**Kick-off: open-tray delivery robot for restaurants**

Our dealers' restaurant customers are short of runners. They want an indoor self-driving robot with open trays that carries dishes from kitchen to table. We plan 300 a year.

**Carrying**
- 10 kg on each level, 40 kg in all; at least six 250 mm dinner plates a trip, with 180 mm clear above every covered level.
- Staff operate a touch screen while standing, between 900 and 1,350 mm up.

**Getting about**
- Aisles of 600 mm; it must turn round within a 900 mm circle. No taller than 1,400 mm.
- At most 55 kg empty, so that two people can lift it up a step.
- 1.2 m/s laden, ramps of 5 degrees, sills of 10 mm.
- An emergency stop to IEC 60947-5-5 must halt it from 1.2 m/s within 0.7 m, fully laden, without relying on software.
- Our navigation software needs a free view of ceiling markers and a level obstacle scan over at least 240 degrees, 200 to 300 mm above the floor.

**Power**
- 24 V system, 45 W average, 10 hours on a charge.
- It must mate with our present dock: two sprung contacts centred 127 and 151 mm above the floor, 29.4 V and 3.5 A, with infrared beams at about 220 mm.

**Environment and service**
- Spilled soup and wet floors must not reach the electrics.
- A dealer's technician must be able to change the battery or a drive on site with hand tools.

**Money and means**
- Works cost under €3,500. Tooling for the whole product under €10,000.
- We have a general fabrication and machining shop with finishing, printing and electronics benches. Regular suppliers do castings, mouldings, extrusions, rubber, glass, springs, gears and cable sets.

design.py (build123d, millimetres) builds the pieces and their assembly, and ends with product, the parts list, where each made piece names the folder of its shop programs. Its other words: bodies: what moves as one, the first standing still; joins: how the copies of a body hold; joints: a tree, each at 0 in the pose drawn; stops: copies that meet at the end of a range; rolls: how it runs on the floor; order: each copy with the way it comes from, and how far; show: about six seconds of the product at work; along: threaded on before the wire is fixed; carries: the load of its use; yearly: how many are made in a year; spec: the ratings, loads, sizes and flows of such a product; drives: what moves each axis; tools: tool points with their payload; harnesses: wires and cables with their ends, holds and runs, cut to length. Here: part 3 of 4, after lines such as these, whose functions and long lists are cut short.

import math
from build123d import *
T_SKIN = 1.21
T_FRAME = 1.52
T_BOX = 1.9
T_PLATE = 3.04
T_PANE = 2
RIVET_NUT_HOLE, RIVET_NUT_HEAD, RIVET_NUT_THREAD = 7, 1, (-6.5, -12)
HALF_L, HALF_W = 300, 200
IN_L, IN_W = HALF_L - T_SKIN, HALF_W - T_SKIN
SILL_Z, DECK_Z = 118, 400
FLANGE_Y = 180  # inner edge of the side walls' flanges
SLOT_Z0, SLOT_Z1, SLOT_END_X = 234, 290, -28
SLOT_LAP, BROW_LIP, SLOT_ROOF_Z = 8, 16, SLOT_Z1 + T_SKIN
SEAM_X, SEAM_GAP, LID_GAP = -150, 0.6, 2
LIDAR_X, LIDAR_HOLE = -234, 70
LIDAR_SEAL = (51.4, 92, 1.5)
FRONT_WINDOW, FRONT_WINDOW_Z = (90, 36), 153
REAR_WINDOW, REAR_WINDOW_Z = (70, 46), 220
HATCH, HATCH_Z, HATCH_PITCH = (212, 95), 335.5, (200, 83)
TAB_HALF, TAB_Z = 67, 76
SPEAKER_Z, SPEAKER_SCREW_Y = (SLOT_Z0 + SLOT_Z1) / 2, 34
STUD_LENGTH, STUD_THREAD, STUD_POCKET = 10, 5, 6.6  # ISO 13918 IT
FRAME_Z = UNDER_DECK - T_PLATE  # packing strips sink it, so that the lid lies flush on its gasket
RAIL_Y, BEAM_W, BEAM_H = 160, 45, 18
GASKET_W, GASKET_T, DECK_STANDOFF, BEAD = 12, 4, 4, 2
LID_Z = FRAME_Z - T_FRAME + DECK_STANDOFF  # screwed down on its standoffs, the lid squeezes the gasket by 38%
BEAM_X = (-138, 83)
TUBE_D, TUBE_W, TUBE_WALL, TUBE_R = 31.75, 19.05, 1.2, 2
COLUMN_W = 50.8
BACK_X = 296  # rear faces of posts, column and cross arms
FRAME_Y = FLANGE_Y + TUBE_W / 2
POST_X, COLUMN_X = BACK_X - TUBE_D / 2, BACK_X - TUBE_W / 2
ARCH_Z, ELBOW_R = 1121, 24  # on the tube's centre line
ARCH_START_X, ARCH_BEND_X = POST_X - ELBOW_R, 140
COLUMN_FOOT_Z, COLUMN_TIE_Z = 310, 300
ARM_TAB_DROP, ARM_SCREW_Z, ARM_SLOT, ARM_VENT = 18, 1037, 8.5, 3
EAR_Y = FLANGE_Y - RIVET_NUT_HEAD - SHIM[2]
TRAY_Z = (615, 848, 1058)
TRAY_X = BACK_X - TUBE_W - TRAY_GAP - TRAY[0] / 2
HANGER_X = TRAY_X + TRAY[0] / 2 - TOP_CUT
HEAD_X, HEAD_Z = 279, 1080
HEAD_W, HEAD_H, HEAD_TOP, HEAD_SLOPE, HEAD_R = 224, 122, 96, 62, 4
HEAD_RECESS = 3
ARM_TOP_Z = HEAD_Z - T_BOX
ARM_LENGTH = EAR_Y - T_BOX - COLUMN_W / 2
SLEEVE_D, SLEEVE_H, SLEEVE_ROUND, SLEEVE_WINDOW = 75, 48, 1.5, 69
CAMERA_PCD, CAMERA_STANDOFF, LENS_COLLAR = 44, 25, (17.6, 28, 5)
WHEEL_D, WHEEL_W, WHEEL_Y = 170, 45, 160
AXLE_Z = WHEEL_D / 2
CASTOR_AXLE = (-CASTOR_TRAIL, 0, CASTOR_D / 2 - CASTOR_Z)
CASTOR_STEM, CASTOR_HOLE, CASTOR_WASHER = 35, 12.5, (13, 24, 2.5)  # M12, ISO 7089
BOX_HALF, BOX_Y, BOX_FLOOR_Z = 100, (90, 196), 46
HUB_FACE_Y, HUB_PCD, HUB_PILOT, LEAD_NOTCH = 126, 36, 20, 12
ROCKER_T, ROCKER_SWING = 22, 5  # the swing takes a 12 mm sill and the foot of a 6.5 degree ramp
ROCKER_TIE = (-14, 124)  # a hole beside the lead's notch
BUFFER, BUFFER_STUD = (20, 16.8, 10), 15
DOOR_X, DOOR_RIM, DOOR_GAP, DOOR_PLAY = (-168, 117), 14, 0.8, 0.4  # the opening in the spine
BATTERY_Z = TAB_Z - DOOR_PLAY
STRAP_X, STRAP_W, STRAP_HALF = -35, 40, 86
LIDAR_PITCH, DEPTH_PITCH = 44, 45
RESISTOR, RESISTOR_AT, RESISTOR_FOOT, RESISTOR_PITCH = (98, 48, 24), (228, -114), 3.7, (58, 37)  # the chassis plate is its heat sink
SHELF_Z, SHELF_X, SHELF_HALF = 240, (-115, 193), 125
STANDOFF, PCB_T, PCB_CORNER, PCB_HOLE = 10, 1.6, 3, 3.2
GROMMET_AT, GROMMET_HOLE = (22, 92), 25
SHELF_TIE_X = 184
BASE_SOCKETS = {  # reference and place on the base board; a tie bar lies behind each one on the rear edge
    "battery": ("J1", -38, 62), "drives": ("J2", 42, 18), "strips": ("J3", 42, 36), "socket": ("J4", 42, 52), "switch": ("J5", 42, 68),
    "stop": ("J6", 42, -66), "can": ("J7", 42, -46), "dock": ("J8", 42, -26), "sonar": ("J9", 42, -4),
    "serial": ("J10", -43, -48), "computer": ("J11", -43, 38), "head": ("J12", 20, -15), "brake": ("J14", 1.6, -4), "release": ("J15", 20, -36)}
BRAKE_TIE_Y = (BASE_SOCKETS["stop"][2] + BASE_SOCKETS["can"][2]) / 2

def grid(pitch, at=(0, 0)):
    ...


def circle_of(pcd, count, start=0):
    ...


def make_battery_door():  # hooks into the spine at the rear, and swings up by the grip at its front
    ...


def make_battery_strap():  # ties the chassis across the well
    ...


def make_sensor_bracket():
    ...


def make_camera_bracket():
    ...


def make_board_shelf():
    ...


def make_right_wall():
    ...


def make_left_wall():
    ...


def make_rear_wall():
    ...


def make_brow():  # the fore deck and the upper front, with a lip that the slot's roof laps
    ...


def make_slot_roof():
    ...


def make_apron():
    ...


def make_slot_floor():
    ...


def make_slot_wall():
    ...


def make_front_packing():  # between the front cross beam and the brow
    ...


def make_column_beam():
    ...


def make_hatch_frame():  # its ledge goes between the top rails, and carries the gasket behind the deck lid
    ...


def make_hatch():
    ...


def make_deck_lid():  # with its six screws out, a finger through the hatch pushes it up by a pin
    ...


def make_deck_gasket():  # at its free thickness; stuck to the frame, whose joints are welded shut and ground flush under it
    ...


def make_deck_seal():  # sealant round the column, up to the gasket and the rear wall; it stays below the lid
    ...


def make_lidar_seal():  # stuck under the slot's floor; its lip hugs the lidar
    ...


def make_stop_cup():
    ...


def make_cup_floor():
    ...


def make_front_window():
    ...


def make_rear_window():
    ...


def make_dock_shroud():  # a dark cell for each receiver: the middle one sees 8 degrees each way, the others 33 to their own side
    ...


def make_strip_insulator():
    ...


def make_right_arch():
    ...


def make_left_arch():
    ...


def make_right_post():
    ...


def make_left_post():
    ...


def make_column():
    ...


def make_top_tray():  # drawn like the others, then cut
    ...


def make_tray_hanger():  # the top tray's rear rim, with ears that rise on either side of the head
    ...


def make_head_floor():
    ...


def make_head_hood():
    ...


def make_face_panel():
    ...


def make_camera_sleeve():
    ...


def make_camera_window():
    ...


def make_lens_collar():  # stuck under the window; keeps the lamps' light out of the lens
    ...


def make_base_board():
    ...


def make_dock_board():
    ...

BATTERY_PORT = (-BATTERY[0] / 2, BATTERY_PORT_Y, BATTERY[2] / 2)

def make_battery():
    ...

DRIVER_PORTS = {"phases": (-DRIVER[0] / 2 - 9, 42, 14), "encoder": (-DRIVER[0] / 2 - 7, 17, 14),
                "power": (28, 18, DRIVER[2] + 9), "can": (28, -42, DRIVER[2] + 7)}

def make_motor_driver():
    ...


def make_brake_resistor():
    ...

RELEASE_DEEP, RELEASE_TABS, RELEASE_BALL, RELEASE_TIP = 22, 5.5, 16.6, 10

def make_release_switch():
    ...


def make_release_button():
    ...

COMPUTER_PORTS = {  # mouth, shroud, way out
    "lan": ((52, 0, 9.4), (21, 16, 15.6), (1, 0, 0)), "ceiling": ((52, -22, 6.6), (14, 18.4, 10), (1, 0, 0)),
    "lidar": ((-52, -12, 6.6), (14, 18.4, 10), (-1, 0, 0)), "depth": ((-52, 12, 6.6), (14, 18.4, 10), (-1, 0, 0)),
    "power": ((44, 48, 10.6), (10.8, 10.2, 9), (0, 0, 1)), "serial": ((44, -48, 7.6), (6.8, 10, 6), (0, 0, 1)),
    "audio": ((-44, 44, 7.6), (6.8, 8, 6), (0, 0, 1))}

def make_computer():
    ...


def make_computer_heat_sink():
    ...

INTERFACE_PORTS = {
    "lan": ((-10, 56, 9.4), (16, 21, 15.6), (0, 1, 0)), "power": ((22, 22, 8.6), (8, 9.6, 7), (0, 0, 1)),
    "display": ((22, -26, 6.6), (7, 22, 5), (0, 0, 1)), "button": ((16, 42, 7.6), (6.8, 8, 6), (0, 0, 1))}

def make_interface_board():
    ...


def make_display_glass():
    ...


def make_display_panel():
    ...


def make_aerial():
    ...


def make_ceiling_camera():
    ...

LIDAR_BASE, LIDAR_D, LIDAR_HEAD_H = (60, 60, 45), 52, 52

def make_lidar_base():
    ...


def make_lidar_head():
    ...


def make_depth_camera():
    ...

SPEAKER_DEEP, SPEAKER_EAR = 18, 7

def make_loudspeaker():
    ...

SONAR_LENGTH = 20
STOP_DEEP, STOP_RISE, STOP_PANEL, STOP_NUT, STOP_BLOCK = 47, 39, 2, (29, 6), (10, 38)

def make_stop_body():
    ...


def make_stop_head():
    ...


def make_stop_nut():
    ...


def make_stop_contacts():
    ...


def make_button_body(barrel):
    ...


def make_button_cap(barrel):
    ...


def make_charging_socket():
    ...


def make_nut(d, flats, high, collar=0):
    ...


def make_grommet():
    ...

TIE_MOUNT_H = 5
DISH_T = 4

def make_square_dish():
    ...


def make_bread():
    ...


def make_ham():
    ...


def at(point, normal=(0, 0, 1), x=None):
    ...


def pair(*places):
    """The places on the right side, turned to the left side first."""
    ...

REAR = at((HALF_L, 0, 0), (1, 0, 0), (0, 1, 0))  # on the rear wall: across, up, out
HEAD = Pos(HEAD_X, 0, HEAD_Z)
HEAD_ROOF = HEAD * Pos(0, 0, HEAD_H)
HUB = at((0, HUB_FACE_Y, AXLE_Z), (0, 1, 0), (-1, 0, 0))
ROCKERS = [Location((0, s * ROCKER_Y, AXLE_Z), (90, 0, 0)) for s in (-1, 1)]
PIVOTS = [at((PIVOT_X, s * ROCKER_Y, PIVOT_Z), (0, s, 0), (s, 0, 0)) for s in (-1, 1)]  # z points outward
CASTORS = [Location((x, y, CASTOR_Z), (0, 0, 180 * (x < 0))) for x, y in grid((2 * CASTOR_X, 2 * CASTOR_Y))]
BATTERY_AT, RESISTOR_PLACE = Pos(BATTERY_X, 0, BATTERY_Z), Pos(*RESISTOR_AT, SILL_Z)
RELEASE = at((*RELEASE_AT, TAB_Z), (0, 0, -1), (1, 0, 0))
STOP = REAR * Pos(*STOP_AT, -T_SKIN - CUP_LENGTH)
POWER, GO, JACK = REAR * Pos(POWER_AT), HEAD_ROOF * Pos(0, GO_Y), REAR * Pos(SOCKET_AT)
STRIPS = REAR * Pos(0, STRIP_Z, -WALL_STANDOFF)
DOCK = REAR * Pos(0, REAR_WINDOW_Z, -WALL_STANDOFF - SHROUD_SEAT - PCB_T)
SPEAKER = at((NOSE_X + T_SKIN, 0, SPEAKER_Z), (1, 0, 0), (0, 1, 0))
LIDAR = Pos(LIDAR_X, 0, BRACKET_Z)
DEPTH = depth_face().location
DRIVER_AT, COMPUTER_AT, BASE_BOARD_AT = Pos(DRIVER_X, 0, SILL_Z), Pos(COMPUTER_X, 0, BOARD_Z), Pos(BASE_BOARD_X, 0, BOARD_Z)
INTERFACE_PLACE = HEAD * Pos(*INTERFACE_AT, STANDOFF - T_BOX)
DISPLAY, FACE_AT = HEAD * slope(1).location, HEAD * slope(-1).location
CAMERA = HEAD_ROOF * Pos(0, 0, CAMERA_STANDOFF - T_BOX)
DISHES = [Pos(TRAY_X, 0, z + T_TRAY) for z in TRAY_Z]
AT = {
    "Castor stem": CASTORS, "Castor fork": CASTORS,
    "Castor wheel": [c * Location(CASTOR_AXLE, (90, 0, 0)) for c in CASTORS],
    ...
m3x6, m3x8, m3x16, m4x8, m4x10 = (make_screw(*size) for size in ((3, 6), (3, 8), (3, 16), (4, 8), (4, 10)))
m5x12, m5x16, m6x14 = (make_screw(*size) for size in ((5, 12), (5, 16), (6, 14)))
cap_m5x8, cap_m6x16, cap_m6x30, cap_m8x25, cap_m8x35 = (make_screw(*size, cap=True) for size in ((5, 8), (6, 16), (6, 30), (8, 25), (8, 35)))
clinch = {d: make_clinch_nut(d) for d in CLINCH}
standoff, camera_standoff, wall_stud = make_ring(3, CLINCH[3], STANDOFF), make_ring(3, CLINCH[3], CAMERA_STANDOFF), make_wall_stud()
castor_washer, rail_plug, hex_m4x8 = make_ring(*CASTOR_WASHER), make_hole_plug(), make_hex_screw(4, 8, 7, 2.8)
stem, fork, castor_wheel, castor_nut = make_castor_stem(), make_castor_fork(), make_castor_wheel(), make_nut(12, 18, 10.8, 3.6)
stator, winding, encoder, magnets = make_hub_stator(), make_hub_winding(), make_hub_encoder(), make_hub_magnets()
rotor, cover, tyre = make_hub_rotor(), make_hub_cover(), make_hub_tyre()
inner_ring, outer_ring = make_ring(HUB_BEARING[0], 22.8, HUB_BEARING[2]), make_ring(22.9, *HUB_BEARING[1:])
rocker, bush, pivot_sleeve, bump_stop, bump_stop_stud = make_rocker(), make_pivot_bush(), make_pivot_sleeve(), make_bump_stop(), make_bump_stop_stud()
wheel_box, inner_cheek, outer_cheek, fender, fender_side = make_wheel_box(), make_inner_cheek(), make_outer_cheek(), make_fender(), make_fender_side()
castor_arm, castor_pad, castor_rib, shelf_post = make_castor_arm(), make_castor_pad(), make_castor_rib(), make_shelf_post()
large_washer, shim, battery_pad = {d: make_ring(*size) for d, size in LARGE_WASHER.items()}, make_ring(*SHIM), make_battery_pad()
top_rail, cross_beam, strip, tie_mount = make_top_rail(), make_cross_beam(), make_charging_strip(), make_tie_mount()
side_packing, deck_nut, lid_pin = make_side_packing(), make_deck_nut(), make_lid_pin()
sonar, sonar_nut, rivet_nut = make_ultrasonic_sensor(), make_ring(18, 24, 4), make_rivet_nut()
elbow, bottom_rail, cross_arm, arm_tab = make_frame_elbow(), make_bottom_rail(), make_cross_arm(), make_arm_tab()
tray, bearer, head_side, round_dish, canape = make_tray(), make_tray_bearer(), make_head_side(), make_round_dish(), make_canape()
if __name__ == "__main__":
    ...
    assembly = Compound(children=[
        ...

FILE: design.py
        *[place * stem for place in CASTORS],  # Castor stem
        *[place * fork for place in CASTORS],  # Castor fork
        *[place * castor_wheel for place in AT["Castor wheel"]],  # Castor wheel
        *[place * castor_washer for place in AT["Castor washer"]],  # Castor washer
        *[place * castor_nut for place in AT["Castor nut"]],  # Castor nut

        *[place * stator for place in pair(HUB)],  # Hub stator
        *[place * winding for place in pair(HUB)],  # Hub winding
        *[place * encoder for place in pair(HUB)],  # Hub encoder
        *[place * inner_ring for place in AT["Hub bearing"]],  # Hub bearing inner
        *[place * outer_ring for place in AT["Hub bearing"]],  # Hub bearing outer
        *[place * magnets for place in pair(HUB)],  # Hub magnets
        *[place * rotor for place in pair(HUB)],  # Hub rotor
        *[place * cover for place in pair(HUB)],  # Hub cover
        *[place * tyre for place in pair(HUB)],  # Tyre
        *[place * rocker for place in ROCKERS],  # Rocker
        *[place * cap_m6x30 for place in AT["Motor screw"]],  # Motor screw
        *[place * castor_arm for place in AT["Castor arm"]],  # Castor arm
        *[place * cap_m8x25 for place in AT["Castor arm screw"]],  # Castor arm screw
        *[place * bush for place in AT["Pivot bush"]],  # Pivot bush
        *[place * pivot_sleeve for place in AT["Pivot sleeve"]],  # Pivot sleeve
        *[place * cap_m8x35 for place in AT["Pivot screw"]],  # Pivot screw
        *[place * bump_stop for place in AT["Bump stop"]],  # Bump stop
        *[place * bump_stop_stud for place in AT["Bump stop"]],  # Bump stop stud
        *[place * wheel_box for place in pair(Pos(0, 0, BOX_FLOOR_Z - T_BOX))],  # Wheel box
        *[place * inner_cheek for place in AT["Inner cheek"]],  # Inner cheek
        *[place * outer_cheek for place in AT["Outer cheek"]],  # Outer cheek
        *[place * clinch[6] for place in AT["Box nut"]],  # Box nut
        *[place * m6x14 for place in AT["Box screw"]],  # Box screw

        BATTERY_AT * make_battery(),  # Battery-1
        Pos(0, 0, BATTERY_Z - T_FRAME) * make_battery_door(),  # Battery door-1
        *[place * m4x8 for place in AT["Door screw"]],  # Door screw
        *[place * battery_pad for place in AT["Battery pad"]],  # Battery pad
        Location((STRAP_X, 0, SILL_Z), (0, 0, 90)) * make_battery_strap(),  # Battery strap-1
        DRIVER_AT * make_motor_driver(),  # Motor driver-1
        *[place * m4x10 for place in AT["Driver screw"]],  # Driver screw
        RESISTOR_PLACE * make_brake_resistor(),  # Brake resistor-1
        *[place * m4x10 for place in AT["Resistor screw"]],  # Resistor screw
        RELEASE * make_release_switch(),  # Release switch-1
        RELEASE * make_release_button(),  # Release button-1
        *[place * tie_mount for place in AT["Tie mount"]],  # Tie mount
        Pos(LIDAR_X, 0, SILL_Z) * make_sensor_bracket(),  # Sensor bracket-1
        Pos(0, 0, SILL_Z) * make_camera_bracket(),  # Camera bracket-1
        *[place * m4x8 for place in AT["Bracket screw"]],  # Bracket screw
        LIDAR * make_lidar_base(),  # Lidar base-1
        LIDAR * Pos(0, 0, LIDAR_BASE[2]) * make_lidar_head(),  # Lidar-1
        DEPTH * make_depth_camera(),  # Depth camera-1
        *[place * m3x6 for place in AT["Sensor screw"]],  # Sensor screw
        *[place * shelf_post for place in AT["Shelf post"]],  # Shelf post
        *[place * m5x12 for place in AT["Post screw"]],  # Post screw
        Pos(0, 0, SHELF_Z) * make_board_shelf(),  # Board shelf-1
        *[place * m5x12 for place in AT["Shelf screw"]],  # Shelf screw
        *[place * standoff for place in AT["Shelf standoff"]],  # Shelf standoff
        Pos(*GROMMET_AT, SHELF_Z + T_BOX) * make_grommet(),  # Grommet-1
        BASE_BOARD_AT * make_base_board(),  # Base board-1
        COMPUTER_AT * make_computer(),  # Computer-1
        COMPUTER_AT * Pos(0, 0, 4) * make_computer_heat_sink(),  # Computer heat sink-1
        *[place * m3x6 for place in AT["Board screw"]],  # Board screw

        Pos(0, -HALF_W, SILL_Z) * make_left_wall(),  # Left wall-1
        Pos(0, HALF_W, SILL_Z) * make_right_wall(),  # Right wall-1
        REAR * make_rear_wall(),  # Rear wall-1
        Pos(0, 0, SLOT_Z1) * make_brow(),  # Brow-1
        Pos(0, 0, SILL_Z) * make_apron(),  # Apron-1
        Pos(0, 0, SLOT_Z0 - T_SKIN) * make_slot_floor(),  # Slot floor-1
        Pos(0, 0, SLOT_Z0) * make_slot_wall(),  # Slot wall-1
        Pos(0, 0, SLOT_ROOF_Z) * make_slot_roof(),  # Slot roof-1
        *[place * top_rail for place in pair(Pos(0, RAIL_Y, FRAME_Z))],  # Top rail
        *[Location((0, s * FLANGE_Y, FRAME_Z + T_PLATE / 2), (180 * (s < 0), 0, 0)) * side_packing for s in (-1, 1)],  # Side packing
        Pos(SEAM_X, 0, FRAME_Z) * make_front_packing(),  # Front packing-1
        *[Pos(x, 0, FRAME_Z) * cross_beam for x in BEAM_X],  # Cross beam
        Pos(BACK_X - TUBE_W, 0, FRAME_Z) * make_column_beam(),  # Column beam-1
        REAR * Pos(0, HATCH_Z, -T_SKIN) * make_hatch_frame(),  # Hatch frame-1
        STOP * make_stop_cup(),  # Stop cup-1
        STOP * make_cup_floor(),  # Cup floor-1
        *[place * clinch[4] for place in AT["Shell nut"]],  # Shell nut
        *[place * large_washer[4] for place in AT["Shell washer"]],  # Shell washer
        *[place * m4x10 for place in AT["Shell screw"]],  # Shell screw
        *[place * clinch[6] for place in AT["Rail nut"]],  # Rail nut
        *[place * deck_nut for place in AT["Deck nut"]],  # Deck nut
        *[place * clinch[5] for place in AT["Column nut"]],  # Column nut
        *[place * clinch[3] for place in AT["Hatch nut"]],  # Hatch nut
        *[place * wall_stud for place in AT["Wall stud"]],  # Wall stud
        Pos(0, 0, LID_Z) * make_deck_lid(),  # Deck lid-1
        *[place * lid_pin for place in AT["Lid pin"]],  # Lid pin
        Pos(0, 0, FRAME_Z) * make_deck_gasket(),  # Deck gasket-1
        Pos(0, 0, FRAME_Z) * make_deck_seal(),  # Deck seal-1
        Pos(LIDAR_X, 0, SLOT_Z0 - T_SKIN - LIDAR_SEAL[2]) * make_lidar_seal(),  # Lidar seal-1
        *[place * m3x6 for place in AT["Deck screw"]],  # Deck screw
        REAR * Pos(0, HATCH_Z) * make_hatch(),  # Hatch-1
        *[place * m3x6 for place in AT["Hatch screw"]],  # Hatch screw

        at((-IN_L, 0, FRONT_WINDOW_Z), (-1, 0, 0), (0, -1, 0)) * make_front_window(),  # Front window-1
        REAR * Pos(0, REAR_WINDOW_Z, -T_SKIN) * make_rear_window(),  # Rear window-1
        DOCK * make_dock_board(),  # Dock board-1
        DOCK * Pos(0, 0, PCB_T) * make_dock_shroud(),  # Dock shroud-1
        *[place * m3x16 for place in AT["Dock board screw"]],  # Dock board screw
        STRIPS * make_strip_insulator(),  # Strip insulator-1
        *[place * strip for place in AT["Charging strip"]],  # Charging strip
        *[place * m3x16 for place in AT["Strip screw"]],  # Strip screw
        *[place * m3x6 for place in AT["Terminal screw"]],  # Terminal screw
        *[place * large_washer[3] for place in AT["Insulator washer"]],  # Insulator washer
        *[place * m3x8 for place in AT["Insulator screw"]],  # Insulator screw
        *[place * sonar for place in AT["Ultrasonic sensor"]],  # Ultrasonic sensor
        *[place * sonar_nut for place in AT["Ultrasonic nut"]],  # Ultrasonic nut
        STOP * make_stop_body(),  # Emergency stop body-1
        STOP * make_stop_head(),  # Emergency stop button-1
        STOP * Pos(0, 0, STOP_PANEL - T_BOX) * make_stop_nut(),  # Emergency stop nut-1
        STOP * make_stop_contacts(),  # Emergency stop contacts-1
        POWER * make_button_body(25),  # Power switch-1
        POWER * make_button_cap(25),  # Power button-1
        POWER * Pos(0, 0, -T_SKIN - 3) * make_nut(25, 29, 3),  # Power switch nut-1
        JACK * make_charging_socket(),  # Charging socket-1
        JACK * Pos(0, 0, -T_SKIN - 4.3) * make_nut(12, 14, 4.3),  # Socket nut-1
        SPEAKER * make_loudspeaker(),  # Loudspeaker-1
        *[place * m3x8 for place in AT["Speaker screw"]],  # Speaker screw

        Pos(ARCH_START_X, -FRAME_Y, ARCH_Z) * make_left_arch(),  # Left arch-1
        Pos(ARCH_START_X, FRAME_Y, ARCH_Z) * make_right_arch(),  # Right arch-1
        Pos(POST_X, -FRAME_Y, DECK_Z) * make_left_post(),  # Left post-1
        Pos(POST_X, FRAME_Y, DECK_Z) * make_right_post(),  # Right post-1
        *[Location((ARCH_START_X, s * FRAME_Y, ARCH_Z - ELBOW_R), (90, 0, 0)) * elbow for s in (-1, 1)],  # Frame elbow
        *[Pos(0, s * FRAME_Y, DECK_Z + TUBE_D / 2) * bottom_rail for s in (-1, 1)],  # Bottom rail
        *[place * rivet_nut for place in AT["Rivet nut"]],  # Rivet nut
        *[place * cap_m6x16 for place in AT["Rail screw"]],  # Rail screw
        *[place * rail_plug for place in AT["Rail plug"]],  # Rail plug

        Pos(COLUMN_X, 0, COLUMN_FOOT_Z) * make_column(),  # Column-1
        *[place * cap_m5x8 for place in AT["Column screw"]],  # Column screw
        *[Location((COLUMN_X, s * (COLUMN_W + ARM_LENGTH) / 2, ARM_TOP_Z - TUBE_D / 2), (90, 0, 0)) * cross_arm for s in (-1, 1)],  # Cross arm
        *[Location((COLUMN_X, y, ARM_SCREW_Z), (90, 0, 0)) * arm_tab for y in (T_BOX - EAR_Y, EAR_Y)],  # Arm tab
        *[place * m5x16 for place in AT["Arm screw"]],  # Arm screw
        *[place * shim for place in AT["Arm shim"]],  # Arm shim
        *[Pos(TRAY_X, 0, z) * tray for z in TRAY_Z[:2]],  # Tray
        Pos(TRAY_X, 0, TRAY_Z[2]) * make_top_tray(),  # Top tray-1
        Pos(HANGER_X, 0, TRAY_Z[2]) * make_tray_hanger(),  # Tray hanger-1
        *[place * bearer for place in AT["Tray bearer"]],  # Tray bearer
        *[place * m5x16 for place in AT["Tray screw"]],  # Tray screw
        *[place * shim for place in AT["Tray shim"]],  # Tray shim

        HEAD * make_head_floor(),  # Head floor-1
        *[place * standoff for place in AT["Head standoff"]],  # Head standoff
        INTERFACE_PLACE * make_interface_board(),  # Interface board-1
        *[place * m3x6 for place in AT["Interface screw"]],  # Interface screw
        HEAD * make_head_hood(),  # Head hood-1
        *[HEAD * place * head_side for place in pair(Location((0, HEAD_W / 2 - HEAD_RECESS, 0), (90, 0, 0)))],  # Head side
        *[place * clinch[4] for place in AT["Head nut"]],  # Head nut
        *[place * hex_m4x8 for place in AT["Head screw"]],  # Head screw
        DISPLAY * make_display_glass(),  # Display glass-1
        DISPLAY * make_display_panel(),  # Display-1
        FACE_AT * make_face_panel(),  # Face panel-1
        FACE_AT * make_aerial(),  # Aerial-1
        GO * make_button_body(19),  # Go switch-1
        GO * make_button_cap(19),  # Go button-1
        GO * Pos(0, 0, -T_BOX - 3) * make_nut(19, 22, 3),  # Go switch nut-1
        *[place * camera_standoff for place in AT["Camera standoff"]],  # Camera standoff
        CAMERA * make_ceiling_camera(),  # Ceiling camera-1
        *[place * m3x6 for place in AT["Camera screw"]],  # Camera screw
        HEAD_ROOF * make_camera_sleeve(),  # Camera sleeve-1
        HEAD_ROOF * Pos(0, 0, SLEEVE_H - T_PANE) * make_camera_window(),  # Camera window-1
        HEAD_ROOF * Pos(0, 0, SLEEVE_H - T_PANE - LENS_COLLAR[2]) * make_lens_collar(),  # Lens collar-1
        *[place * m3x8 for place in AT["Sleeve screw"]],  # Sleeve screw

        DISHES[0] * make_square_dish(),  # Square dish-1
        *[place * round_dish for place in DISHES[1:]],  # Round dish
        DISHES[0] * Pos(0, 0, DISH_T) * make_bread(),  # Bread-1
        *[place * canape for place in AT["Canape"]],  # Canape
        DISHES[2] * Pos(0, 0, DISH_T) * make_ham(),  # Ham-1
    ])


# ---------------------------------------------------------------- the product

def each(name, *numbers):
    """Names of a piece's copies: those numbered, or all."""
    return [f"{name}-{n}" for n in numbers or range(1, len(AT[name]) + 1)]


def share(name, k, count):
    """The k-th lot of count copies."""
    return each(name, *range(k * count + 1, (k + 1) * count + 1))


def spot(place, *point):
    return [round(v, 2) for v in (place * Pos(*point)).position]


def way(place, *direction):
    return [round(v, 4) for v in (place * Pos(*direction)).position - place.position]


def thread(d, pitch, z0, z1, points=((0, 0),), male=False):
    return [{"male": male, "d": d, "pitch": pitch, "from": [*p, z0], "to": [*p, z1]} for p in points]


def made(material, finish, *names):
    return {name: {"folder": name.lower().replace(" ", "_"), "material": material, "finish": finish} for name in names}


def stock(size, *names):
    return {name: {"bought": size, "finish": "zinc steel"} for name in names}


def unit(name, material, finish, grams, threads=None):
    return {"bought": name, "material": material, "finish": finish, "grams": grams, **({"threads": threads} if threads else {})}


WHITE, BLACK = "white paint", "black paint"
HUB_MOTOR = "brushless hub servo motor 6.5 inch, 24 V 5 A, 5 N m, 180 rpm, 4096-count encoder and Hall sensors, IP41"
CASTOR = "swivel castor 75 x 24, polyurethane tread, hooded nylon fork, 105 high, stem M12 x 35, 60 kg"
BUMP_STOP = "rubber foot with stud 20 x 10, M6 x 15, 17 kg"
STOP_BUTTON = "emergency stop button 22 mm, 30 mm head, twist release, 2 NC"
POWER_BUTTON = "panel push button 25 mm, latching, raised, 5 A"
GO_BUTTON = "panel push button 19 mm, momentary, raised, green, 5 A"
ROCKER_SWITCH = "round rocker switch, hole 20, changeover, 6 A 250 V"
BARREL_SOCKET = "DC barrel socket, panel 5.5 x 2.5, M12, 30 V 5 A"
SONAR = "ultrasonic range sensor M18 x 1, flush bezel, 5 V, pulse output, with lead"
LIDAR_UNIT = "lidar scanner 270 degrees, 905 nm, 25 m, USB 5 V 2.5 W"
COMPUTER_UNIT = "single-board navigation computer with heat sink, 2 GB, 16 GB, 12 V 10 W"
DISPLAY_UNIT = "touch display 7 inch, 1024 x 600, LVDS, cover glass 210 x 118, 2.5 W"

PIECES = {
    **made("steel DC01", BLACK, "Chassis plate", "Spine", "Wheel box", "Fender", "Fender side", "Castor rib", "Battery strap", "Battery door"),
    **made("mild steel S235", BLACK, "Inner cheek", "Outer cheek", "Castor arm", "Castor pad"),
    **made("steel DC01", WHITE, "Left wall", "Right wall", "Rear wall", "Brow", "Apron", "Slot floor", "Slot wall", "Slot roof", "Top rail",
           "Side packing", "Front packing", "Cross beam", "Column beam", "Hatch frame", "Cup floor", "Deck lid", "Hatch", "Arm tab", "Head floor"),
    **made("mild steel S235", WHITE, "Stop cup", "Left arch", "Right arch", "Left post", "Right post", "Frame elbow", "Bottom rail", "Column", "Cross arm"),
    **made("aluminium 5052-H32", WHITE, "Tray", "Top tray", "Tray hanger", "Tray bearer", "Head hood", "Head side"),
    **made("aluminium 5052-H32", "aluminium", "Sensor bracket", "Camera bracket", "Board shelf"),
    **made("aluminium 6061-T6", "aluminium", "Rocker", "Shelf post"),
    **made("stainless steel 303", "stainless steel", "Pivot sleeve"),
    **made("foam", "black foam", "Battery pad", "Lens collar"),
    **made("foam", "#d0d0d0 foam", "Deck gasket"),  # soft closed-cell silicone foam
    **made("rubber NBR", "black rubber", "Lidar seal"),
    **made("acrylic", "#1c1c1e plastic", "Front window", "Rear window", "Camera window"),  # black acrylic that passes infrared
    **made("acrylic", "#c8f2f4 plastic", "Face panel"),
    **made("ABS", "black plastic", "Strip insulator", "Dock shroud"),
    **made("ABS", "white plastic", "Camera sleeve"),
    **made("copper", "copper", "Charging strip"),
    **made("FR4", "green", "Base board", "Dock board"),

    "Hub stator": unit(HUB_MOTOR, "steel", "steel", 760, thread(6, 1, 0, 9, circle_of(HUB_PCD, 4, 45))),
    "Hub winding": unit(HUB_MOTOR, "copper", "copper", 230),
    "Hub encoder": unit(HUB_MOTOR, "FR4", "green plastic", 10),
    "Hub bearing inner": unit(HUB_MOTOR, "steel", "steel", 14),
    "Hub bearing outer": unit(HUB_MOTOR, "steel", "steel", 26),
    "Hub magnets": unit(HUB_MOTOR, "steel", "nickel", 340),
    "Hub rotor": unit(HUB_MOTOR, "aluminium", BLACK, 320),
    "Hub cover": unit(HUB_MOTOR, "aluminium", BLACK, 110),
    "Tyre": unit(HUB_MOTOR, "rubber", "black rubber", 350),
    "Castor stem": unit(CASTOR, "steel", "blackened steel", 110, thread(12, 1.75, 0, CASTOR_STEM, male=True)),
    "Castor fork": unit(CASTOR, "PA6-GF30", "black plastic", 190),
    "Castor wheel": unit(CASTOR, "polyurethane", "black rubber", 110),
    "Battery": unit("lithium-ion battery pack 25.2 V 20 Ah, 7S4P 21700, with protection board, thermistor, 30 A fuse and XT60 socket", "PVC", "#1f6fd0 plastic", 2300),
    "Brake resistor": unit("aluminium-housed wirewound resistor 0.33 ohm 150 W with leads", "aluminium", "brass", 175),
    "Release switch": unit(ROCKER_SWITCH, "PA6", "black plastic", 4.6),
    "Release button": unit(ROCKER_SWITCH, "PC", "black plastic", 1.6),
    "Motor driver": unit("two-channel hub servo driver 24 V, 15 A a channel, CAN", "aluminium", "dark grey paint", 430),
    "Lidar base": unit(LIDAR_UNIT, "aluminium", BLACK, 130, thread(3, 0.5, 0, 6, grid((LIDAR_PITCH, LIDAR_PITCH)))),
    "Lidar": unit(LIDAR_UNIT, "PC", "black plastic", 60),
    "Depth camera": unit("depth camera 90 x 25 x 25, USB 5 V 2 W", "aluminium", "dark grey paint", 75, thread(3, 0.5, 0, 6, [(-DEPTH_PITCH / 2, 0), (DEPTH_PITCH / 2, 0)])),
    "Computer": unit(COMPUTER_UNIT, "FR4", "green plastic", 110),
    "Computer heat sink": unit(COMPUTER_UNIT, "aluminium", BLACK, 110),
    "Interface board": unit("Android interface board with 2.4 GHz Wi-Fi and heat sink, 12 V 4 W", "FR4", "green plastic", 60),
    "Display glass": unit(DISPLAY_UNIT, "glass", "#0c0c0e plastic", 50),
    "Display": unit(DISPLAY_UNIT, "glass", "#3a3c42 plastic", 190),
    "Aerial": unit("self-adhesive 2.4 GHz antenna with U.FL lead", "FR4", "black plastic", 2),
    "Ceiling camera": unit("infrared marker camera module with lamps, 120 degrees, USB 5 V 2 W, with lead", "FR4", "black plastic", 25),
    "Loudspeaker": unit("box loudspeaker 8 ohm 3 W with lead", "ABS", "black plastic", 30, thread(3, 0.5, 0, SPEAKER_EAR, [(-SPEAKER_SCREW_Y, 0), (SPEAKER_SCREW_Y, 0)])),
    "Ultrasonic sensor": unit(SONAR, "PBT", "#dcdcdc plastic", 12, thread(18, 1, 0, -SONAR_LENGTH, male=True)),
    "Ultrasonic nut": unit(SONAR, "PBT", "black plastic", 1, thread(18, 1, 0, 4)),
    "Emergency stop body": unit(STOP_BUTTON, "PA6", "black plastic", 14, thread(22, 1.5, -13, -0.5, male=True)),
    "Emergency stop button": unit(STOP_BUTTON, "PA6", "red plastic", 9),
    "Emergency stop nut": unit(STOP_BUTTON, "PA6", "grey plastic", 4, thread(22, 1.5, -STOP_PANEL - STOP_NUT[1], -STOP_PANEL)),
    "Emergency stop contacts": unit(STOP_BUTTON, "PA6", "grey plastic", 28),
    "Power switch": unit(POWER_BUTTON, "PBT", "white plastic", 22, thread(25, 1, 0, -16, male=True)),
    "Power button": unit(POWER_BUTTON, "PBT", "white plastic", 2),
    "Power switch nut": unit(POWER_BUTTON, "brass", "nickel", 6, thread(25, 1, 0, 3)),
    "Go switch": unit(GO_BUTTON, "stainless steel 304", "stainless steel", 20, thread(19, 1, 0, -16, male=True)),
    "Go button": unit(GO_BUTTON, "PBT", "#2c8a3c plastic", 1),
    "Go switch nut": unit(GO_BUTTON, "brass", "nickel", 4, thread(19, 1, 0, 3)),
    "Charging socket": unit(BARREL_SOCKET, "brass", "nickel", 7, thread(12, 1, 0, -14, male=True)),
    "Socket nut": unit(BARREL_SOCKET, "brass", "nickel", 2, thread(12, 1, 0, 4.3)),
    "Pivot bush": unit("flanged composite bush 12 x 14 x 9, flange 20", "mild steel strip with sintered bronze and PTFE lining", "tin-plated steel", 3.96),
    "Bump stop": unit(BUMP_STOP, "rubber", "black rubber", 2.72),
    "Bump stop stud": unit(BUMP_STOP, "zinc steel", "zinc steel", 5.79, thread(6, 1, 0, BUFFER_STUD, male=True)),
    "Deck seal": unit("food-grade silicone sealant, from the cartridge", "silicone", "#d0d0d0 plastic", 0.8),
    "Shell washer": unit("heavy washer DIN7349 M4, 12 x 1.6, zinc steel", "zinc steel", "zinc steel", 1.24),
    "Insulator washer": unit("large or penny washer ISO7093 M3, 9 x 0.8, zinc steel", "zinc steel", "zinc steel", 0.35),
    "Grommet": unit("rubber grommet for a 25 mm hole, 25 x 19, 2 mm panel", "rubber", "black rubber", 2.99),
    "Rail plug": unit("hole plug 12 mm, flat head 15.5, panel 0.8 to 3.2", "PA66", "white plastic", 0.64),
    "Tie mount": unit("self-adhesive cable tie mount 19 x 19", "PA6", "white plastic", 0.8),
    "Wall stud": unit("tapped weld stud ISO 13918 IT, M3 in a body 5 x 10", "steel", WHITE, 1.3, thread(3, 0.5, STUD_LENGTH, STUD_LENGTH - STUD_THREAD)),
    "Lid pin": unit("weld stud M6 x 40, ISO 13918 PT, steel 4.8, copper plated", "mild steel S235", WHITE, 7.2),
    "Rivet nut": unit("blind rivet nut M5, flat head, sheet 0.5-3, steel", "zinc steel", "zinc steel", 1.96, thread(5, 0.8, *RIVET_NUT_THREAD)),
    "Deck nut": unit("self-clinching standoff M3 x 4, wide barrel 5.4, type SO-3.5M3", "zinc steel", "zinc steel", 0.5, thread(3, 0.5, 0, DECK_STANDOFF)),
    **stock("ISO7040 M12", "Castor nut"), **stock("ISO7089 M12", "Castor washer"), **stock("ISO7089 M5", "Tray shim", "Arm shim"),
    # screws come with a locking patch, except at plastics, boards and terminals
    **stock("ISO4762 M8x35 with thread lock", "Pivot screw"), **stock("ISO4762 M8x25 with thread lock", "Castor arm screw"),
    **stock("ISO4762 M6x30 with thread lock", "Motor screw"), **stock("ISO4762 M6x16 with thread lock", "Rail screw"),
    **stock("ISO4762 M5x8 with thread lock", "Column screw"), **stock("ISO7380 M6x14 with thread lock", "Box screw"),
    **stock("ISO7380 M5x12 with thread lock", "Post screw", "Shelf screw"), **stock("ISO7380 M5x16 with thread lock", "Arm screw", "Tray screw"),
    **stock("ISO7380 M4x8 with thread lock", "Door screw", "Bracket screw"),
    **stock("ISO4017 M4x8 with thread lock", "Head screw"),  # a spanner reaches the front pair with the top tray in place
    **stock("ISO7380 M4x10 with thread lock", "Driver screw", "Shell screw", "Resistor screw"),
    **stock("ISO7380 M3x6 with thread lock", "Sensor screw", "Deck screw", "Hatch screw"),
    **stock("ISO7380 M3x6", "Board screw", "Terminal screw", "Interface screw", "Camera screw"),
    **stock("ISO7380 M3x8", "Insulator screw", "Sleeve screw", "Speaker screw"), **stock("ISO7380 M3x16", "Strip screw", "Dock board screw"),
    **stock("CLINCH M3", "Hatch nut"), **stock("CLINCH M4", "Chassis nut", "Door nut", "Shell nut", "Head nut"),
    **stock("CLINCH M5", "Column nut"), **stock("CLINCH M6", "Box nut", "Rail nut"),
    **stock("STANDOFF M3x10", "Shelf standoff", "Head standoff"), **stock("STANDOFF M3x25", "Camera standoff"),
    **{name: {**unit(*what), "prop": True} for name, what in {
        "Square dish": ("square dish 204", "melamine", "white plastic", 200), "Round dish": ("dinner plate 248", "melamine", "white plastic", 250),
        "Bread": ("sliced loaf", "food", "#d9a02b paint", 150), "Canape": ("canape with olives", "food", "#4c8436 paint", 15),
        "Ham": ("sliced ham", "food", "#c02424 paint", 200)}.items()},
}

HANDS = ("left", "right")
CORNERS = ("front left", "front right", "rear left", "rear right")
BODIES, JOINTS, STOPS, DRIVES = {"base": ["Chassis plate-1"]}, [], [], []


def hub_fixed(k):
    return [f"Hub {part}-{k + 1}" for part in ("stator", "winding", "encoder")] + share("Hub bearing inner", k, 2)


def hub_turning(k):
    return [f"Hub {part}-{k + 1}" for part in ("rotor", "magnets", "cover")] + share("Hub bearing outer", k, 2) + each("Tyre", k + 1)


for k, hand in enumerate(HANDS):
    rocker_body, axle = f"{hand} rocker", [0, (2 * k - 1) * WHEEL_Y, AXLE_Z]
    BODIES[rocker_body] = ([f"{name}-{k + 1}" for name in ("Rocker", "Castor arm", "Castor stem", "Castor washer", "Castor nut")] + hub_fixed(k) + share("Motor screw", k, 4)
                           + [copy for name in ("Pivot bush", "Castor arm screw", "Bump stop", "Bump stop stud") for copy in share(name, k, 2)])
    BODIES[f"{hand} wheel"] = hub_turning(k)
    JOINTS += [{"name": rocker_body, "type": "hinge", "on": "base", "moves": rocker_body, "at": spot(PIVOTS[k], 0, 0, 0), "axis": [0, 1, 0],
                "range": [-ROCKER_SWING, ROCKER_SWING], "holds_by": "load"},  # the floor sets it; it swings only over a sill or a ramp's end
               {"name": f"{hand} wheel", "type": "hinge", "on": rocker_body, "moves": f"{hand} wheel", "at": axle, "axis": [0, -1, 0]}]
    STOPS += [{"joint": rocker_body, "at": -ROCKER_SWING, "between": [f"Bump stop-{2 * k + 1}", "Chassis plate-1"]},
              {"joint": rocker_body, "at": ROCKER_SWING, "between": [f"Bump stop-{2 * k + 2}", f"Wheel box-{k + 1}"]}]
    # the peak is an estimate: 12 A of the driver's 15, at 1 N m an ampere
    DRIVES.append({"joint": f"{hand} wheel", "by": [f"Hub stator-{k + 1}", f"Hub magnets-{k + 1}"], "rated": 5, "peak": 12, "speed": 1080})

for k, (corner, place) in enumerate(zip(CORNERS, CASTORS)):
    BODIES[f"{corner} fork"], BODIES[f"{corner} castor"] = each("Castor fork", k + 1), each("Castor wheel", k + 1)
    host = f"{HANDS[k]} rocker" if k < 2 else "base"
    JOINTS += [{"name": f"{corner} swivel", "type": "hinge", "on": host, "moves": f"{corner} fork", "at": spot(place, 0, 0, -5), "axis": [0, 0, 1]},
               {"name": f"{corner} castor", "type": "hinge", "on": f"{corner} fork", "moves": f"{corner} castor", "at": spot(place, *CASTOR_AXLE), "axis": [0, -1, 0]}]

for name, copy, place, stroke in (("stop button", "Emergency stop button-1", STOP, 5), ("power button", "Power button-1", POWER, 3), ("go button", "Go button-1", GO, 3)):
    BODIES[name] = [copy]
    JOINTS.append({"name": name, "type": "slide", "on": "base", "moves": name, "at": spot(place, 0, 0, 0), "axis": way(place, 0, 0, -1), "range": [0, stroke]})
BODIES["brake release"] = ["Release button-1"]
JOINTS.append({"name": "brake release", "type": "hinge", "on": "base", "moves": "brake release", "at": spot(RELEASE, 0, 0, 0), "axis": way(RELEASE, -1, 0, 0),
               "range": [0, 2 * RELEASE_TIP]})


def joined(how, host, *copies):
    return [[copy, host, how] for copy in copies]


JOINS = [
    *joined("weld", "Chassis plate-1", "Spine-1", "Battery strap-1", "Castor rib-1", "Castor rib-2"),  # spot welds
    *joined("press", "Chassis plate-1", *each("Chassis nut"), *each("Box nut")), *joined("press", "Spine-1", *each("Door nut")),
    *joined("glue", "Chassis plate-1", *each("Tie mount")[:5]), *joined("glue", "Battery strap-1", "Battery pad-1", "Tie mount-6"),
    *joined("glue", "Battery door-1", "Battery pad-2"), *joined("glue", "Motor driver-1", "Tie mount-7"), *joined("snap", "Spine-1", "Release switch-1"),
    *joined("press", "Board shelf-1", *each("Shelf standoff")), *joined("glue", "Computer-1", "Computer heat sink-1"),  # thermal tape
    # the shell's outer corners are TIG welded and ground flush; the slot wall and the beams are tacked at their lugs, from inside; laps are spot welded
    *joined("weld", "Slot roof-1", "Brow-1", "Slot wall-1"), *joined("weld", "Slot floor-1", "Apron-1", "Slot wall-1"),
    *joined("weld", "Rear wall-1", "Hatch frame-1", "Stop cup-1"), *joined("weld", "Stop cup-1", "Cup floor-1"),
    *joined("weld", "Front packing-1", "Cross beam-1", "Brow-1"), *joined("weld", "Hatch frame-1", "Column beam-1"),
    *joined("glue", "Deck gasket-1", "Top rail-1", "Top rail-2", "Cross beam-1", "Column beam-1", "Hatch frame-1"),  # its underside is self-adhesive
    *joined("glue", "Deck seal-1", "Hatch frame-1", "Rear wall-1", "Column-1"), *joined("glue", "Slot floor-1", "Lidar seal-1"),
    *joined("press", "Cross beam-1", *each("Deck nut", 1, 2)), *joined("press", "Cross beam-2", *each("Deck nut", 3, 4)),
    *joined("press", "Column beam-1", *each("Deck nut", 5, 6), *each("Column nut")),
    *joined("press", "Hatch frame-1", *each("Hatch nut")),
    *joined("weld", "Rear wall-1", *each("Wall stud")), *joined("weld", "Deck lid-1", *each("Lid pin")),  # by capacitor discharge, which leaves no mark outside
    # panes, face and display sit on acrylic foam tape, whose thickness is left out
    *joined("glue", "Apron-1", "Front window-1"), *joined("glue", "Rear wall-1", "Rear window-1"),
    *joined("glue", "Head hood-1", "Face panel-1", "Display glass-1"), *joined("glue", "Face panel-1", "Aerial-1"),
    *joined("glue", "Camera sleeve-1", "Camera window-1"), *joined("glue", "Camera window-1", "Lens collar-1"),
    # column and hood are TIG welded
    *joined("weld", "Column-1", "Cross arm-1", "Cross arm-2"), *joined("weld", "Head floor-1", "Column-1", "Cross arm-1", "Cross arm-2"),
    *joined("press", "Head floor-1", *each("Head standoff")),
    *joined("weld", "Head hood-1", "Head side-1", "Head side-2"), *joined("press", "Head hood-1", *each("Head nut"), *each("Camera standoff")),
]
for k, hand in enumerate(("Left", "Right")):
    n = k + 1
    JOINS += [
        *joined("weld", f"Fender-{n}", f"Fender side-{n}"), *joined("weld", "Chassis plate-1", f"Fender-{n}", f"Fender side-{n}"),  # stitch welds
        *joined("press", f"Rocker-{n}", *share("Pivot bush", k, 2)),
        *joined("weld", f"Wheel box-{n}", f"Inner cheek-{n}", f"Outer cheek-{n}"),  # TIG, on a gauge 0.2 longer than the sleeve
        *joined("weld", f"{hand} wall-1", "Rear wall-1", "Brow-1", "Apron-1", "Slot floor-1", "Slot roof-1", f"Side packing-{n}"),
        *joined("weld", f"Side packing-{n}", "Brow-1", f"Top rail-{n}"),
        *joined("weld", f"Top rail-{n}", "Rear wall-1", "Cross beam-1", "Cross beam-2", "Column beam-1", "Hatch frame-1"),
        *joined("press", f"{hand} wall-1", *share("Shell nut", k, 4)), *joined("press", f"Top rail-{n}", *share("Rail nut", k, 3)),
        *joined("weld", f"Frame elbow-{n}", f"{hand} arch-1", f"{hand} post-1"), *joined("weld", f"Bottom rail-{n}", f"{hand} arch-1", f"{hand} post-1"),  # TIG
        *joined("crimp", f"{hand} arch-1", *share("Rivet nut", k, 7)[:4]), *joined("crimp", f"{hand} post-1", *share("Rivet nut", k, 7)[4:]),  # blind riveted
        *joined("snap", f"Bottom rail-{n}", *share("Rail plug", k, 3)), *joined("weld", f"Cross arm-{n}", f"Arm tab-{n}")]
MEALS = [("Square dish-1", ["Bread-1"]), ("Round dish-1", each("Canape")), ("Round dish-2", ["Ham-1"])]
TRAYS = ["Tray-1", "Tray-2", "Top tray-1"]
BEARERS = [each("Tray bearer")[k:k + 2] for k in (0, 2, 4)]  # the top tray has one, and its hanger
JOINS += joined("weld", "Top tray-1", "Tray hanger-1")  # TIG, ground flush
for k, (dish, food) in enumerate(MEALS):
    JOINS += joined("weld", TRAYS[k], *BEARERS[k])  # spot welds
    JOINS += joined("rests", TRAYS[k], dish) + joined("rests", dish, *food)

ABOVE, BELOW, BEHIND, AHEAD = [0, 0, 1], [0, 0, -1], [1, 0, 0], [-1, 0, 0]
BESIDE = ([0, -1, 0], [0, 1, 0])


def put(copies, source=None, travel=30):
    return {"put": [copies] if isinstance(copies, str) else copies, **({"from": source, "travel": travel} if source else {})}


def group(name, *steps):
    return {"group": name, "steps": list(steps)}


def castor_steps(n):
    return [put([f"Castor {part}-{n}" for part in ("stem", "fork", "wheel")], BELOW, 70), put(f"Castor washer-{n}", ABOVE), put(f"Castor nut-{n}", ABOVE)]


def drive_steps(k):
    """A drive module is built on the bench, and held by four screws from below."""
    name, n = f"{HANDS[k]} drive", k + 1
    return [
        group(f"{name} box", put(f"Wheel box-{n}"), put(f"Inner cheek-{n}", ABOVE, 80), put(f"Outer cheek-{n}", ABOVE, 80)),
        group(f"{name} castor", put(f"Castor arm-{n}"), *castor_steps(n)),
        group(name, put(f"Rocker-{n}"), put(f"Pivot bush-{2 * k + 1}", BESIDE[1 - k]), put(f"Pivot bush-{2 * k + 2}", BESIDE[k]), put(f"Pivot sleeve-{n}", BESIDE[1 - k]),
              *[put([f"Bump stop-{2 * k + j}", f"Bump stop stud-{2 * k + j}"], source) for j, source in ((1, ABOVE), (2, BELOW))],
              put(hub_fixed(k) + hub_turning(k), BESIDE[k], 40), put(share("Motor screw", k, 4), BESIDE[1 - k], 40),
              put(f"@{name} box", BELOW, 190), put(f"Pivot screw-{n}", BESIDE[1 - k], 50),
              put(f"@{name} castor", BELOW, 40), put(share("Castor arm screw", k, 2), BELOW, 40)),
        put(f"@{name}", BELOW, 190), put(share("Box screw", k, 4), BELOW, 80)]


def frame_steps(k):
    hand, n = HANDS[k].title(), k + 1
    return [group(f"{HANDS[k]} frame", put(f"{hand} post-1"), put(f"Frame elbow-{n}", ABOVE), put(f"Bottom rail-{n}", AHEAD), put(f"{hand} arch-1", BESIDE[k]),
                  put(share("Rivet nut", k, 7), BESIDE[1 - k])),
            put(f"@{HANDS[k]} frame", BESIDE[k], 40), put(share("Rail screw", k, 3), ABOVE, 50), put(share("Rail plug", k, 3), ABOVE),
            put(f"Arm shim-{n}", BEHIND), put(f"Arm screw-{n}", BESIDE[1 - k])]


def tray_steps(k):
    return [group(f"tray {k + 1}", put(TRAYS[k]), put(BEARERS[k], BELOW), *([put("Tray hanger-1", BEHIND)] if k == 2 else [])),
            {"put": [f"@tray {k + 1}"], "path": [[0, 0, -4], [-2 * HALF_L, 0, 0]]},
            *[step for side in (0, 1) for step in (put(share("Tray shim", k, 4)[side::2], AHEAD),  # the top tray's screws lie below and above it, so each goes in by itself
                                                   *[put(screw, BESIDE[1 - side]) for screw in share("Tray screw", k, 4)[side::2]])]]


# Each weldment is powder coated straight after its last weld; the steps leave that out
ORDER = [
    put("Chassis plate-1"), put(each("Chassis nut"), BELOW), put(each("Box nut"), ABOVE),
    group("spine", put("Spine-1"), put(each("Door nut"), BEHIND)), put("@spine", BELOW),
    put(["Battery strap-1", "Castor rib-1", "Castor rib-2"], ABOVE), put("Battery pad-1", BELOW, 70),
    put(each("Fender", 1, 2), ABOVE, 40), put(each("Fender side", 1, 2), ABOVE, 70),
    *[step for n in (1, 2) for step in (put(f"Castor pad-{n}", BELOW), *castor_steps(n + 2))],
    *drive_steps(0), *drive_steps(1),
    put("Motor driver-1", ABOVE, 70), put(each("Driver screw"), ABOVE, 70), put(each("Tie mount"), ABOVE, 70),
    put("Brake resistor-1", ABOVE, 70), put(each("Resistor screw"), ABOVE, 70), put(["Release switch-1", "Release button-1"], BELOW, 100),
    group("depth camera", put("Camera bracket-1"), put("Depth camera-1", way(DEPTH, 0, 0, 1)), put(each("Sensor screw", 5, 6), way(DEPTH, 0, 0, -1))),
    put("@depth camera", ABOVE, 70), put(each("Bracket screw", 5, 6), ABOVE, 60),
    group("lidar", put("Sensor bracket-1"), put(["Lidar base-1", "Lidar-1"], ABOVE), put(each("Sensor screw", 1, 2, 3, 4), BELOW, 80)),
    put("@lidar", ABOVE, 70), put(each("Bracket screw", 1, 2, 3, 4), ABOVE, 80),
    put(each("Shelf post"), ABOVE, 70), put(each("Post screw"), BELOW, 130),
    group("shelf", put("Board shelf-1"), put(each("Shelf standoff"), BELOW), put("Grommet-1", ABOVE)),
    put("@shelf", ABOVE, 70), put(each("Shelf screw"), ABOVE),
    put("Base board-1", ABOVE, 40), put(["Computer-1", "Computer heat sink-1"], ABOVE, 40), put(each("Board screw"), ABOVE, 40),

    *[group(f"{hand} top rail", put(f"Top rail-{k + 1}"), put(share("Rail nut", k, 3), BELOW), put(f"Side packing-{k + 1}", ABOVE)) for k, hand in enumerate(HANDS)],
    *[group(f"{hand} wall", put(f"{hand.title()} wall-1"), put(share("Shell nut", k, 4), ABOVE), put(f"@{hand} top rail", BESIDE[1 - k])) for k, hand in enumerate(HANDS)],
    *[group(f"beam {k + 1}", put(f"Cross beam-{k + 1}"), put(share("Deck nut", k, 2), BELOW), *more)
      for k, more in enumerate(([put("Front packing-1", ABOVE)], []))],
    group("column beam", put("Column beam-1"), put(each("Deck nut", 5, 6), BELOW), put(each("Column nut"), AHEAD, 50)),
    group("hatch frame", put("Hatch frame-1"), put(each("Hatch nut"), AHEAD)),
    group("rear wall", put("Rear wall-1"), put(each("Wall stud"), AHEAD), put("@hatch frame", AHEAD), put("Stop cup-1", AHEAD), put("Cup floor-1", AHEAD)),
    group("slot", put("Slot floor-1"), put("Slot wall-1", ABOVE), put("Slot roof-1", ABOVE), put("Apron-1", AHEAD, 40), put("Brow-1", AHEAD, 40)),
    group("strips", put("Strip insulator-1"), put(each("Charging strip"), BEHIND), put(each("Strip screw"), AHEAD), put(each("Terminal screw"), AHEAD)),
    group("shell", put("@left wall"), put("@slot", BESIDE[1], 50), put("@beam 1", BESIDE[1]), put("@beam 2", BESIDE[1]), put("@column beam", BESIDE[1]),
          put("@right wall", BESIDE[1], 50), put("@rear wall", BEHIND, 60),
          put("Lidar seal-1", BELOW), put("Front window-1", BEHIND), put("Rear window-1", AHEAD),
          put("Dock shroud-1", AHEAD, 20), put("Dock board-1", AHEAD, 20), put(each("Dock board screw"), AHEAD),
          put("@strips", AHEAD), put(each("Insulator washer"), AHEAD), put(each("Insulator screw"), AHEAD),
          put(each("Ultrasonic sensor"), BEHIND), put(each("Ultrasonic nut"), AHEAD),
          put(["Emergency stop body-1", "Emergency stop button-1"], BEHIND, 70), put("Emergency stop nut-1", AHEAD), put("Emergency stop contacts-1", AHEAD),
          put(["Power switch-1", "Power button-1"], BEHIND, 50), put("Power switch nut-1", AHEAD, 50), put("Charging socket-1", BEHIND), put("Socket nut-1", AHEAD),
          put("Loudspeaker-1", BEHIND), put(each("Speaker screw"), AHEAD, 130)),
    put("@shell", ABOVE, 230), put(each("Shell washer"), BELOW, 130), put(each("Shell screw"), BELOW, 130),

    group("head floor", put("Head floor-1"), put(each("Head standoff"), BELOW)),
    group("column", put("Column-1"), *[put(f"{name}-{k + 1}", BESIDE[k]) for name in ("Cross arm", "Arm tab") for k in (0, 1)], put("@head floor", ABOVE)),
    put("@column", ABOVE, 80), put(each("Column screw"), BEHIND, 40),
    group("pack", put("Battery door-1"), put("Battery pad-2", ABOVE), put("Battery-1", ABOVE)),
    {"put": ["@pack"], "turn": {"at": [DOOR_X[1], 0, TAB_Z + T_FRAME], "axis": [0, -1, 0], "angle": 6}, "path": [[-16, 0, 0], [0, 0, -40]]},
    put(each("Door screw"), AHEAD, 130),
    put("Deck gasket-1", ABOVE), {"put": ["Deck seal-1"], "in_place": "poured"},
    *frame_steps(0), *frame_steps(1),
    put("Interface board-1", ABOVE), put(each("Interface screw"), ABOVE),
    group("camera window", put("Camera window-1"), put("Lens collar-1", BELOW)),
    group("hood", put("Head hood-1"), put(each("Head nut"), ABOVE, 12), put(each("Camera standoff"), BELOW),
          put("Head side-1", BESIDE[0]), put("Head side-2", BESIDE[1]),
          put(["Go switch-1", "Go button-1"], ABOVE, 50), put("Go switch nut-1", BELOW, 50), put("Ceiling camera-1", ABOVE), put(each("Camera screw"), ABOVE),
          put("Camera sleeve-1", ABOVE, 60), put(each("Sleeve screw"), BELOW), put("@camera window", ABOVE),
          put("Face panel-1", way(FACE_AT, 0, 0, 1)), put("Aerial-1", way(FACE_AT, 0, 0, -1)), put(["Display glass-1", "Display-1"], way(DISPLAY, 0, 0, 1))),
    put("@hood", ABOVE, 70), put(each("Head screw"), BELOW),
    *tray_steps(2), *tray_steps(1), *tray_steps(0),
    group("lid", put("Deck lid-1"), put(each("Lid pin"), BELOW)),
    {"put": ["@lid"], "path": [[0, 0, 50], [-2 * HALF_L, 0, 0]]}, put(each("Deck screw"), ABOVE),
    put("Hatch-1", BEHIND), put(each("Hatch screw"), BEHIND),
    *[{"put": copies, "path": [[0, 0, 30], [-450, 0, 0]]} for dish, food in MEALS for copies in ([dish], food)],
]


def end(copy, by, place, point, out, row=(0, 1, 0), **more):
    return {"on": copy, "by": by, "at": spot(place, *point), "out": way(place, *out), "row": way(place, *row), **more}


SHELL_LEADS = ("stop", "switch", "socket", "strips", "dock", "sonar")  # wired into the shell on the bench; tied and plugged once it stands


def later(name):
    return {"after": "@shell"} if name in SHELL_LEADS else {}


def on_board(name):
    return {"board": "Base board-1", "ref": BASE_SOCKETS[name][0], **later(name)}


def on_computer(name, by):
    return end("Computer-1", by, COMPUTER_AT, *COMPUTER_PORTS[name][::2])


def on_interface(name, by, row=(0, 1, 0)):
    return end("Interface board-1", by, INTERFACE_PLACE, *INTERFACE_PORTS[name][::2], row)


def on_driver(name, by, out, row=(0, 1, 0), side=1):
    x, y, z = DRIVER_PORTS[name]
    return end("Motor driver-1", by, DRIVER_AT, (x, side * y, z), out, row)


def shelf_tie(name, bundle, y=None):
    return {"tie": "Board shelf-1", "at": [SHELF_TIE_X, y or BASE_SOCKETS[name][2], SHELF_Z + T_BOX + bundle / 2], "along": BEHIND, **later(name)}


def pin_to_pin(a, b, size, amps, *nets, first=1, to=1):
    """Wires from a to b, starting at their pins first and to; each net is "name colour"."""
    return [[net.split()[0], f"{a}.{first + k}", f"{b}.{to + k}", f"{size} {net.split()[1]}", amps] for k, net in enumerate(nets)]


def motor_wires(n, source, phases, encoder, to):
    return (pin_to_pin(source, phases, "AWG18 silicone", 5, f"U{n} yellow", f"V{n} green", f"W{n} blue")
            + pin_to_pin(source, encoder, "AWG28 silicone", 0.05, f"ENC_5V{n} red", f"ENC_GND{n} black", f"ENC_A{n} white", f"ENC_B{n} grey",
                         f"HALL_U{n} yellow", f"HALL_V{n} green", f"HALL_W{n} blue", f"NTC{n} brown", first=4, to=to))


MOTOR_BUNDLE, MOTOR_LEAD_DEEP, MOTOR_PLUG_Z = 7, 7, 162


def motor_leads(k):
    """The motor's own lead ends in a plug on the rocker. The loop beyond lets the drive module down clear of the chassis, where it is unplugged."""
    s, n, hand, mounts = 2 * k - 1, k + 1, HANDS[k].title(), share("Tie mount", k, 2)
    x, y = (MOTOR_BUNDLE - LEAD_NOTCH) / 2, s * (HUB_FACE_Y - MOTOR_LEAD_DEEP)
    plug = {"by": "Mini-Fit 2x6", "at": [x, y, MOTOR_PLUG_Z], "row": BEHIND, "body": f"{HANDS[k]} rocker"}
    return [
        {"name": f"{hand} motor", "after": share("Motor screw", k, 4)[0],
         "ends": {"motor": end(f"Hub stator-{n}", "lead", pair(HUB)[k], (0, HUB_PILOT / 2, -MOTOR_LEAD_DEEP), (0, 1, 0), (1, 0, 0)),
                  "plug": {**plug, "out": BELOW, "mates": f"{hand} drive.plug"}},
         "holds": {"tie": {"tie": f"Rocker-{n}", "at": [x, y, ROCKER_TIE[1]], "along": ABOVE}},
         "runs": [["motor", 31, "tie", 28, "plug"]], "wires": motor_wires(n, "motor", "plug", "plug", 4)},
        {"name": f"{hand} drive", "after": mounts[-1],
         "ends": {"plug": {**plug, "out": ABOVE, "mates": f"{hand} motor.plug"},
                  "phases": on_driver("phases", "pluggable 5.08 3", AHEAD, side=s), "encoder": on_driver("encoder", "JST XH 8", AHEAD, side=s)},
         "holds": {name: {"tie": copy, "at": spot(place, 0, 0, TIE_MOUNT_H + MOTOR_BUNDLE / 2), "along": way(place, 1, 0, 0)}
                   for name, copy, place in zip(("loop", "tie"), mounts, AT["Tie mount"][2 * k:])},
         "runs": [{"via": ["plug", 210, [-14, s * 108, 212], [-38, s * 86, 195], [-36, s * 78, 148], "loop", 67, "tie"], "cover": "braid"},
                  ["tie", 52, "phases"], ["tie", 80, "encoder"]],
         "wires": motor_wires(n, "plug", "phases", "encoder", 1)}]


CAMERA_PLUG = [335, 5, HEAD_Z + 12]

# Rails
#   25.2 V, 25 A     battery pack with its own 30 A fuse; 11 A at rated torque
#   25.2 V, 24 A     drives at their peak, 10 A rated: the 25 A fuse F1, which feeds no logic, then the 30 A relay K1
#                    K1 at rest puts the drives on the brake resistor; relay K2 puts them on the precharge while the controller asks for it
#   brake            29 A as a stop from 1.6 m/s begins; 17.5 A and 100 W if it is pushed at 1 m/s. It slows the robot, and does not hold it on a slope
#                    the release switch frees the wheels for pushing, and opens the return of both relay coils, so that it cannot drive unbraked
#   29.4 V, 3.5 A    charging, from the strips or the socket, each through a diode, then F2
#   12 V, 2 A        step-down U1, behind F3 and the power switch: computer, head, relay coils
#   5 V, 0.5 A       U2: ultrasonic sensors. Lidar and cameras take 5 V from the computer's USB sockets
#   3.3 V, 0.1 A     U3: controller, inertial unit, dock board
# What drives or reads each part, and its harness
#   hub motors, encoders, Hall sensors   motor driver, which also brakes them   Left motor, Left drive, Right motor, Right drive
#   motor driver                         K1 and CAN of the base board           Drive supply, Drive bus
#   brake resistor                       rest contact of K1, transistor Q3      Brake resistor
#   release switch                       gate of Q3, return of both coils       Brake release
#   stop button                          both coils, and a controller input     Emergency stop
#   ultrasonic sensors, dock receivers   controller inputs                      Ultrasonic, Dock
#   lidar, depth camera, loudspeaker     computer                               Lidar, Depth camera, Loudspeaker
#   ceiling camera, interface board      computer, by USB and Ethernet          Column, Ceiling camera
#   display, go button, aerial           interface board                        Display, Go button, Aerial
HARNESSES = [
    *motor_leads(0), *motor_leads(1),
    {"name": "Battery", "after": "Board screw-1",  # its loop lets the pack down to the floor, where it is unplugged from the front
     "ends": {"pack": end("Battery-1", "XT60", BATTERY_AT, BATTERY_PORT, AHEAD), "board": on_board("battery")},
     "holds": {"tie": {"tie": "Tie mount-6", "at": spot(AT["Tie mount"][5], 0, 0, TIE_MOUNT_H + 5), "along": BEHIND}},
     "runs": [{"via": ["pack", 230, [-156, 25, 122], [-160, 36, 170], [-115, 38, 190], "tie"], "cover": "braid"},
              ["tie", 285, [12, 55, 165], [*GROMMET_AT, SHELF_Z - 10], [*GROMMET_AT, SHELF_Z + 30], [40, 77, 312], "board"]],
     "wires": pin_to_pin("pack", "board", "AWG12 silicone", 12.5, "GND black", "PACK red")},
    {"name": "Drive supply", "after": "Board screw-1",
     "ends": {"board": on_board("drives"), "driver": on_driver("power", "XT60", ABOVE)}, "holds": {"tie": shelf_tie("drives", 9.5)},
     "runs": [["board", 95, "tie", 105, "driver"]],
     "wires": pin_to_pin("board", "driver", "AWG12 silicone", 10, "GND black", "VMOT red")},
    {"name": "Brake resistor", "after": "Board screw-1",
     "ends": {"board": on_board("brake"), "resistor": end("Brake resistor-1", "lead", RESISTOR_PLACE, (-RESISTOR[0] / 2, 0, RESISTOR[2] / 2), AHEAD)},
     "holds": {"tie": shelf_tie("brake", 7.5, BRAKE_TIE_Y), "post": {"tie": "Shelf post-3", "at": spot(AT["Shelf post"][2], 11, 0, 50), "along": BELOW}},
     "runs": [["board", 150, [105, -35, 305], [140, -56, 280], "tie", 150, [204, -58, 228], [160, -98, 200], "post", 62, "resistor"]],
     "wires": pin_to_pin("board", "resistor", "AWG14 silicone", 17.5, "IDLE red", "BRAKE white")},  # pushed at 1 m/s with the brake on

    {"name": "Brake release", "after": "Board screw-1",
     "ends": {"board": on_board("release"), "switch": end("Release switch-1", "spade 4.8", RELEASE, (0, 0, -RELEASE_DEEP), BELOW, pitch=RELEASE_TABS)},
     "holds": {"tie": shelf_tie("release", 4), "foot": {"tie": "Tie mount-7", "at": spot(AT["Tie mount"][6], 0, 0, TIE_MOUNT_H + 2), "along": BELOW}},
     "runs": [["board", 95, [140, -37, 275], "tie", 150, [225, -34, 200], "foot", 33, "switch"]],
     "wires": pin_to_pin("board", "switch", "AWG22", 0.11, "RELEASE white", "GND black", "COIL_GND blue")},
    {"name": "Drive bus", "after": "Board screw-1",
     "ends": {"board": on_board("can"), "driver": on_driver("can", "JST XH 3", ABOVE)}, "holds": {"tie": shelf_tie("can", 3.5)},
     "runs": [{"via": ["board", 60, "tie", 115, "driver"], "cover": "twisted"}],
     "wires": pin_to_pin("board", "driver", "AWG26", 0.05, "CANL green", "CANH yellow", "GND black")},
    {"name": "Computer supply", "after": "Board screw-1",
     "ends": {"board": on_board("computer"), "computer": on_computer("power", "JST VH 2")}, "runs": [["board", 80, "computer"]],
     "wires": pin_to_pin("board", "computer", "AWG20", 1.4, "+12V yellow", "GND black")},
    {"name": "Computer serial", "after": "Board screw-1",
     "ends": {"board": {**on_board("serial"), "keyed": "label; the lead is alike at both ends"}, "computer": on_computer("serial", "JST PH 3")},
     "runs": [["board", 75, "computer"]],
     "wires": pin_to_pin("board", "computer", "AWG26", 0.01, "TX>RX white", "RX>TX green", "GND black")},
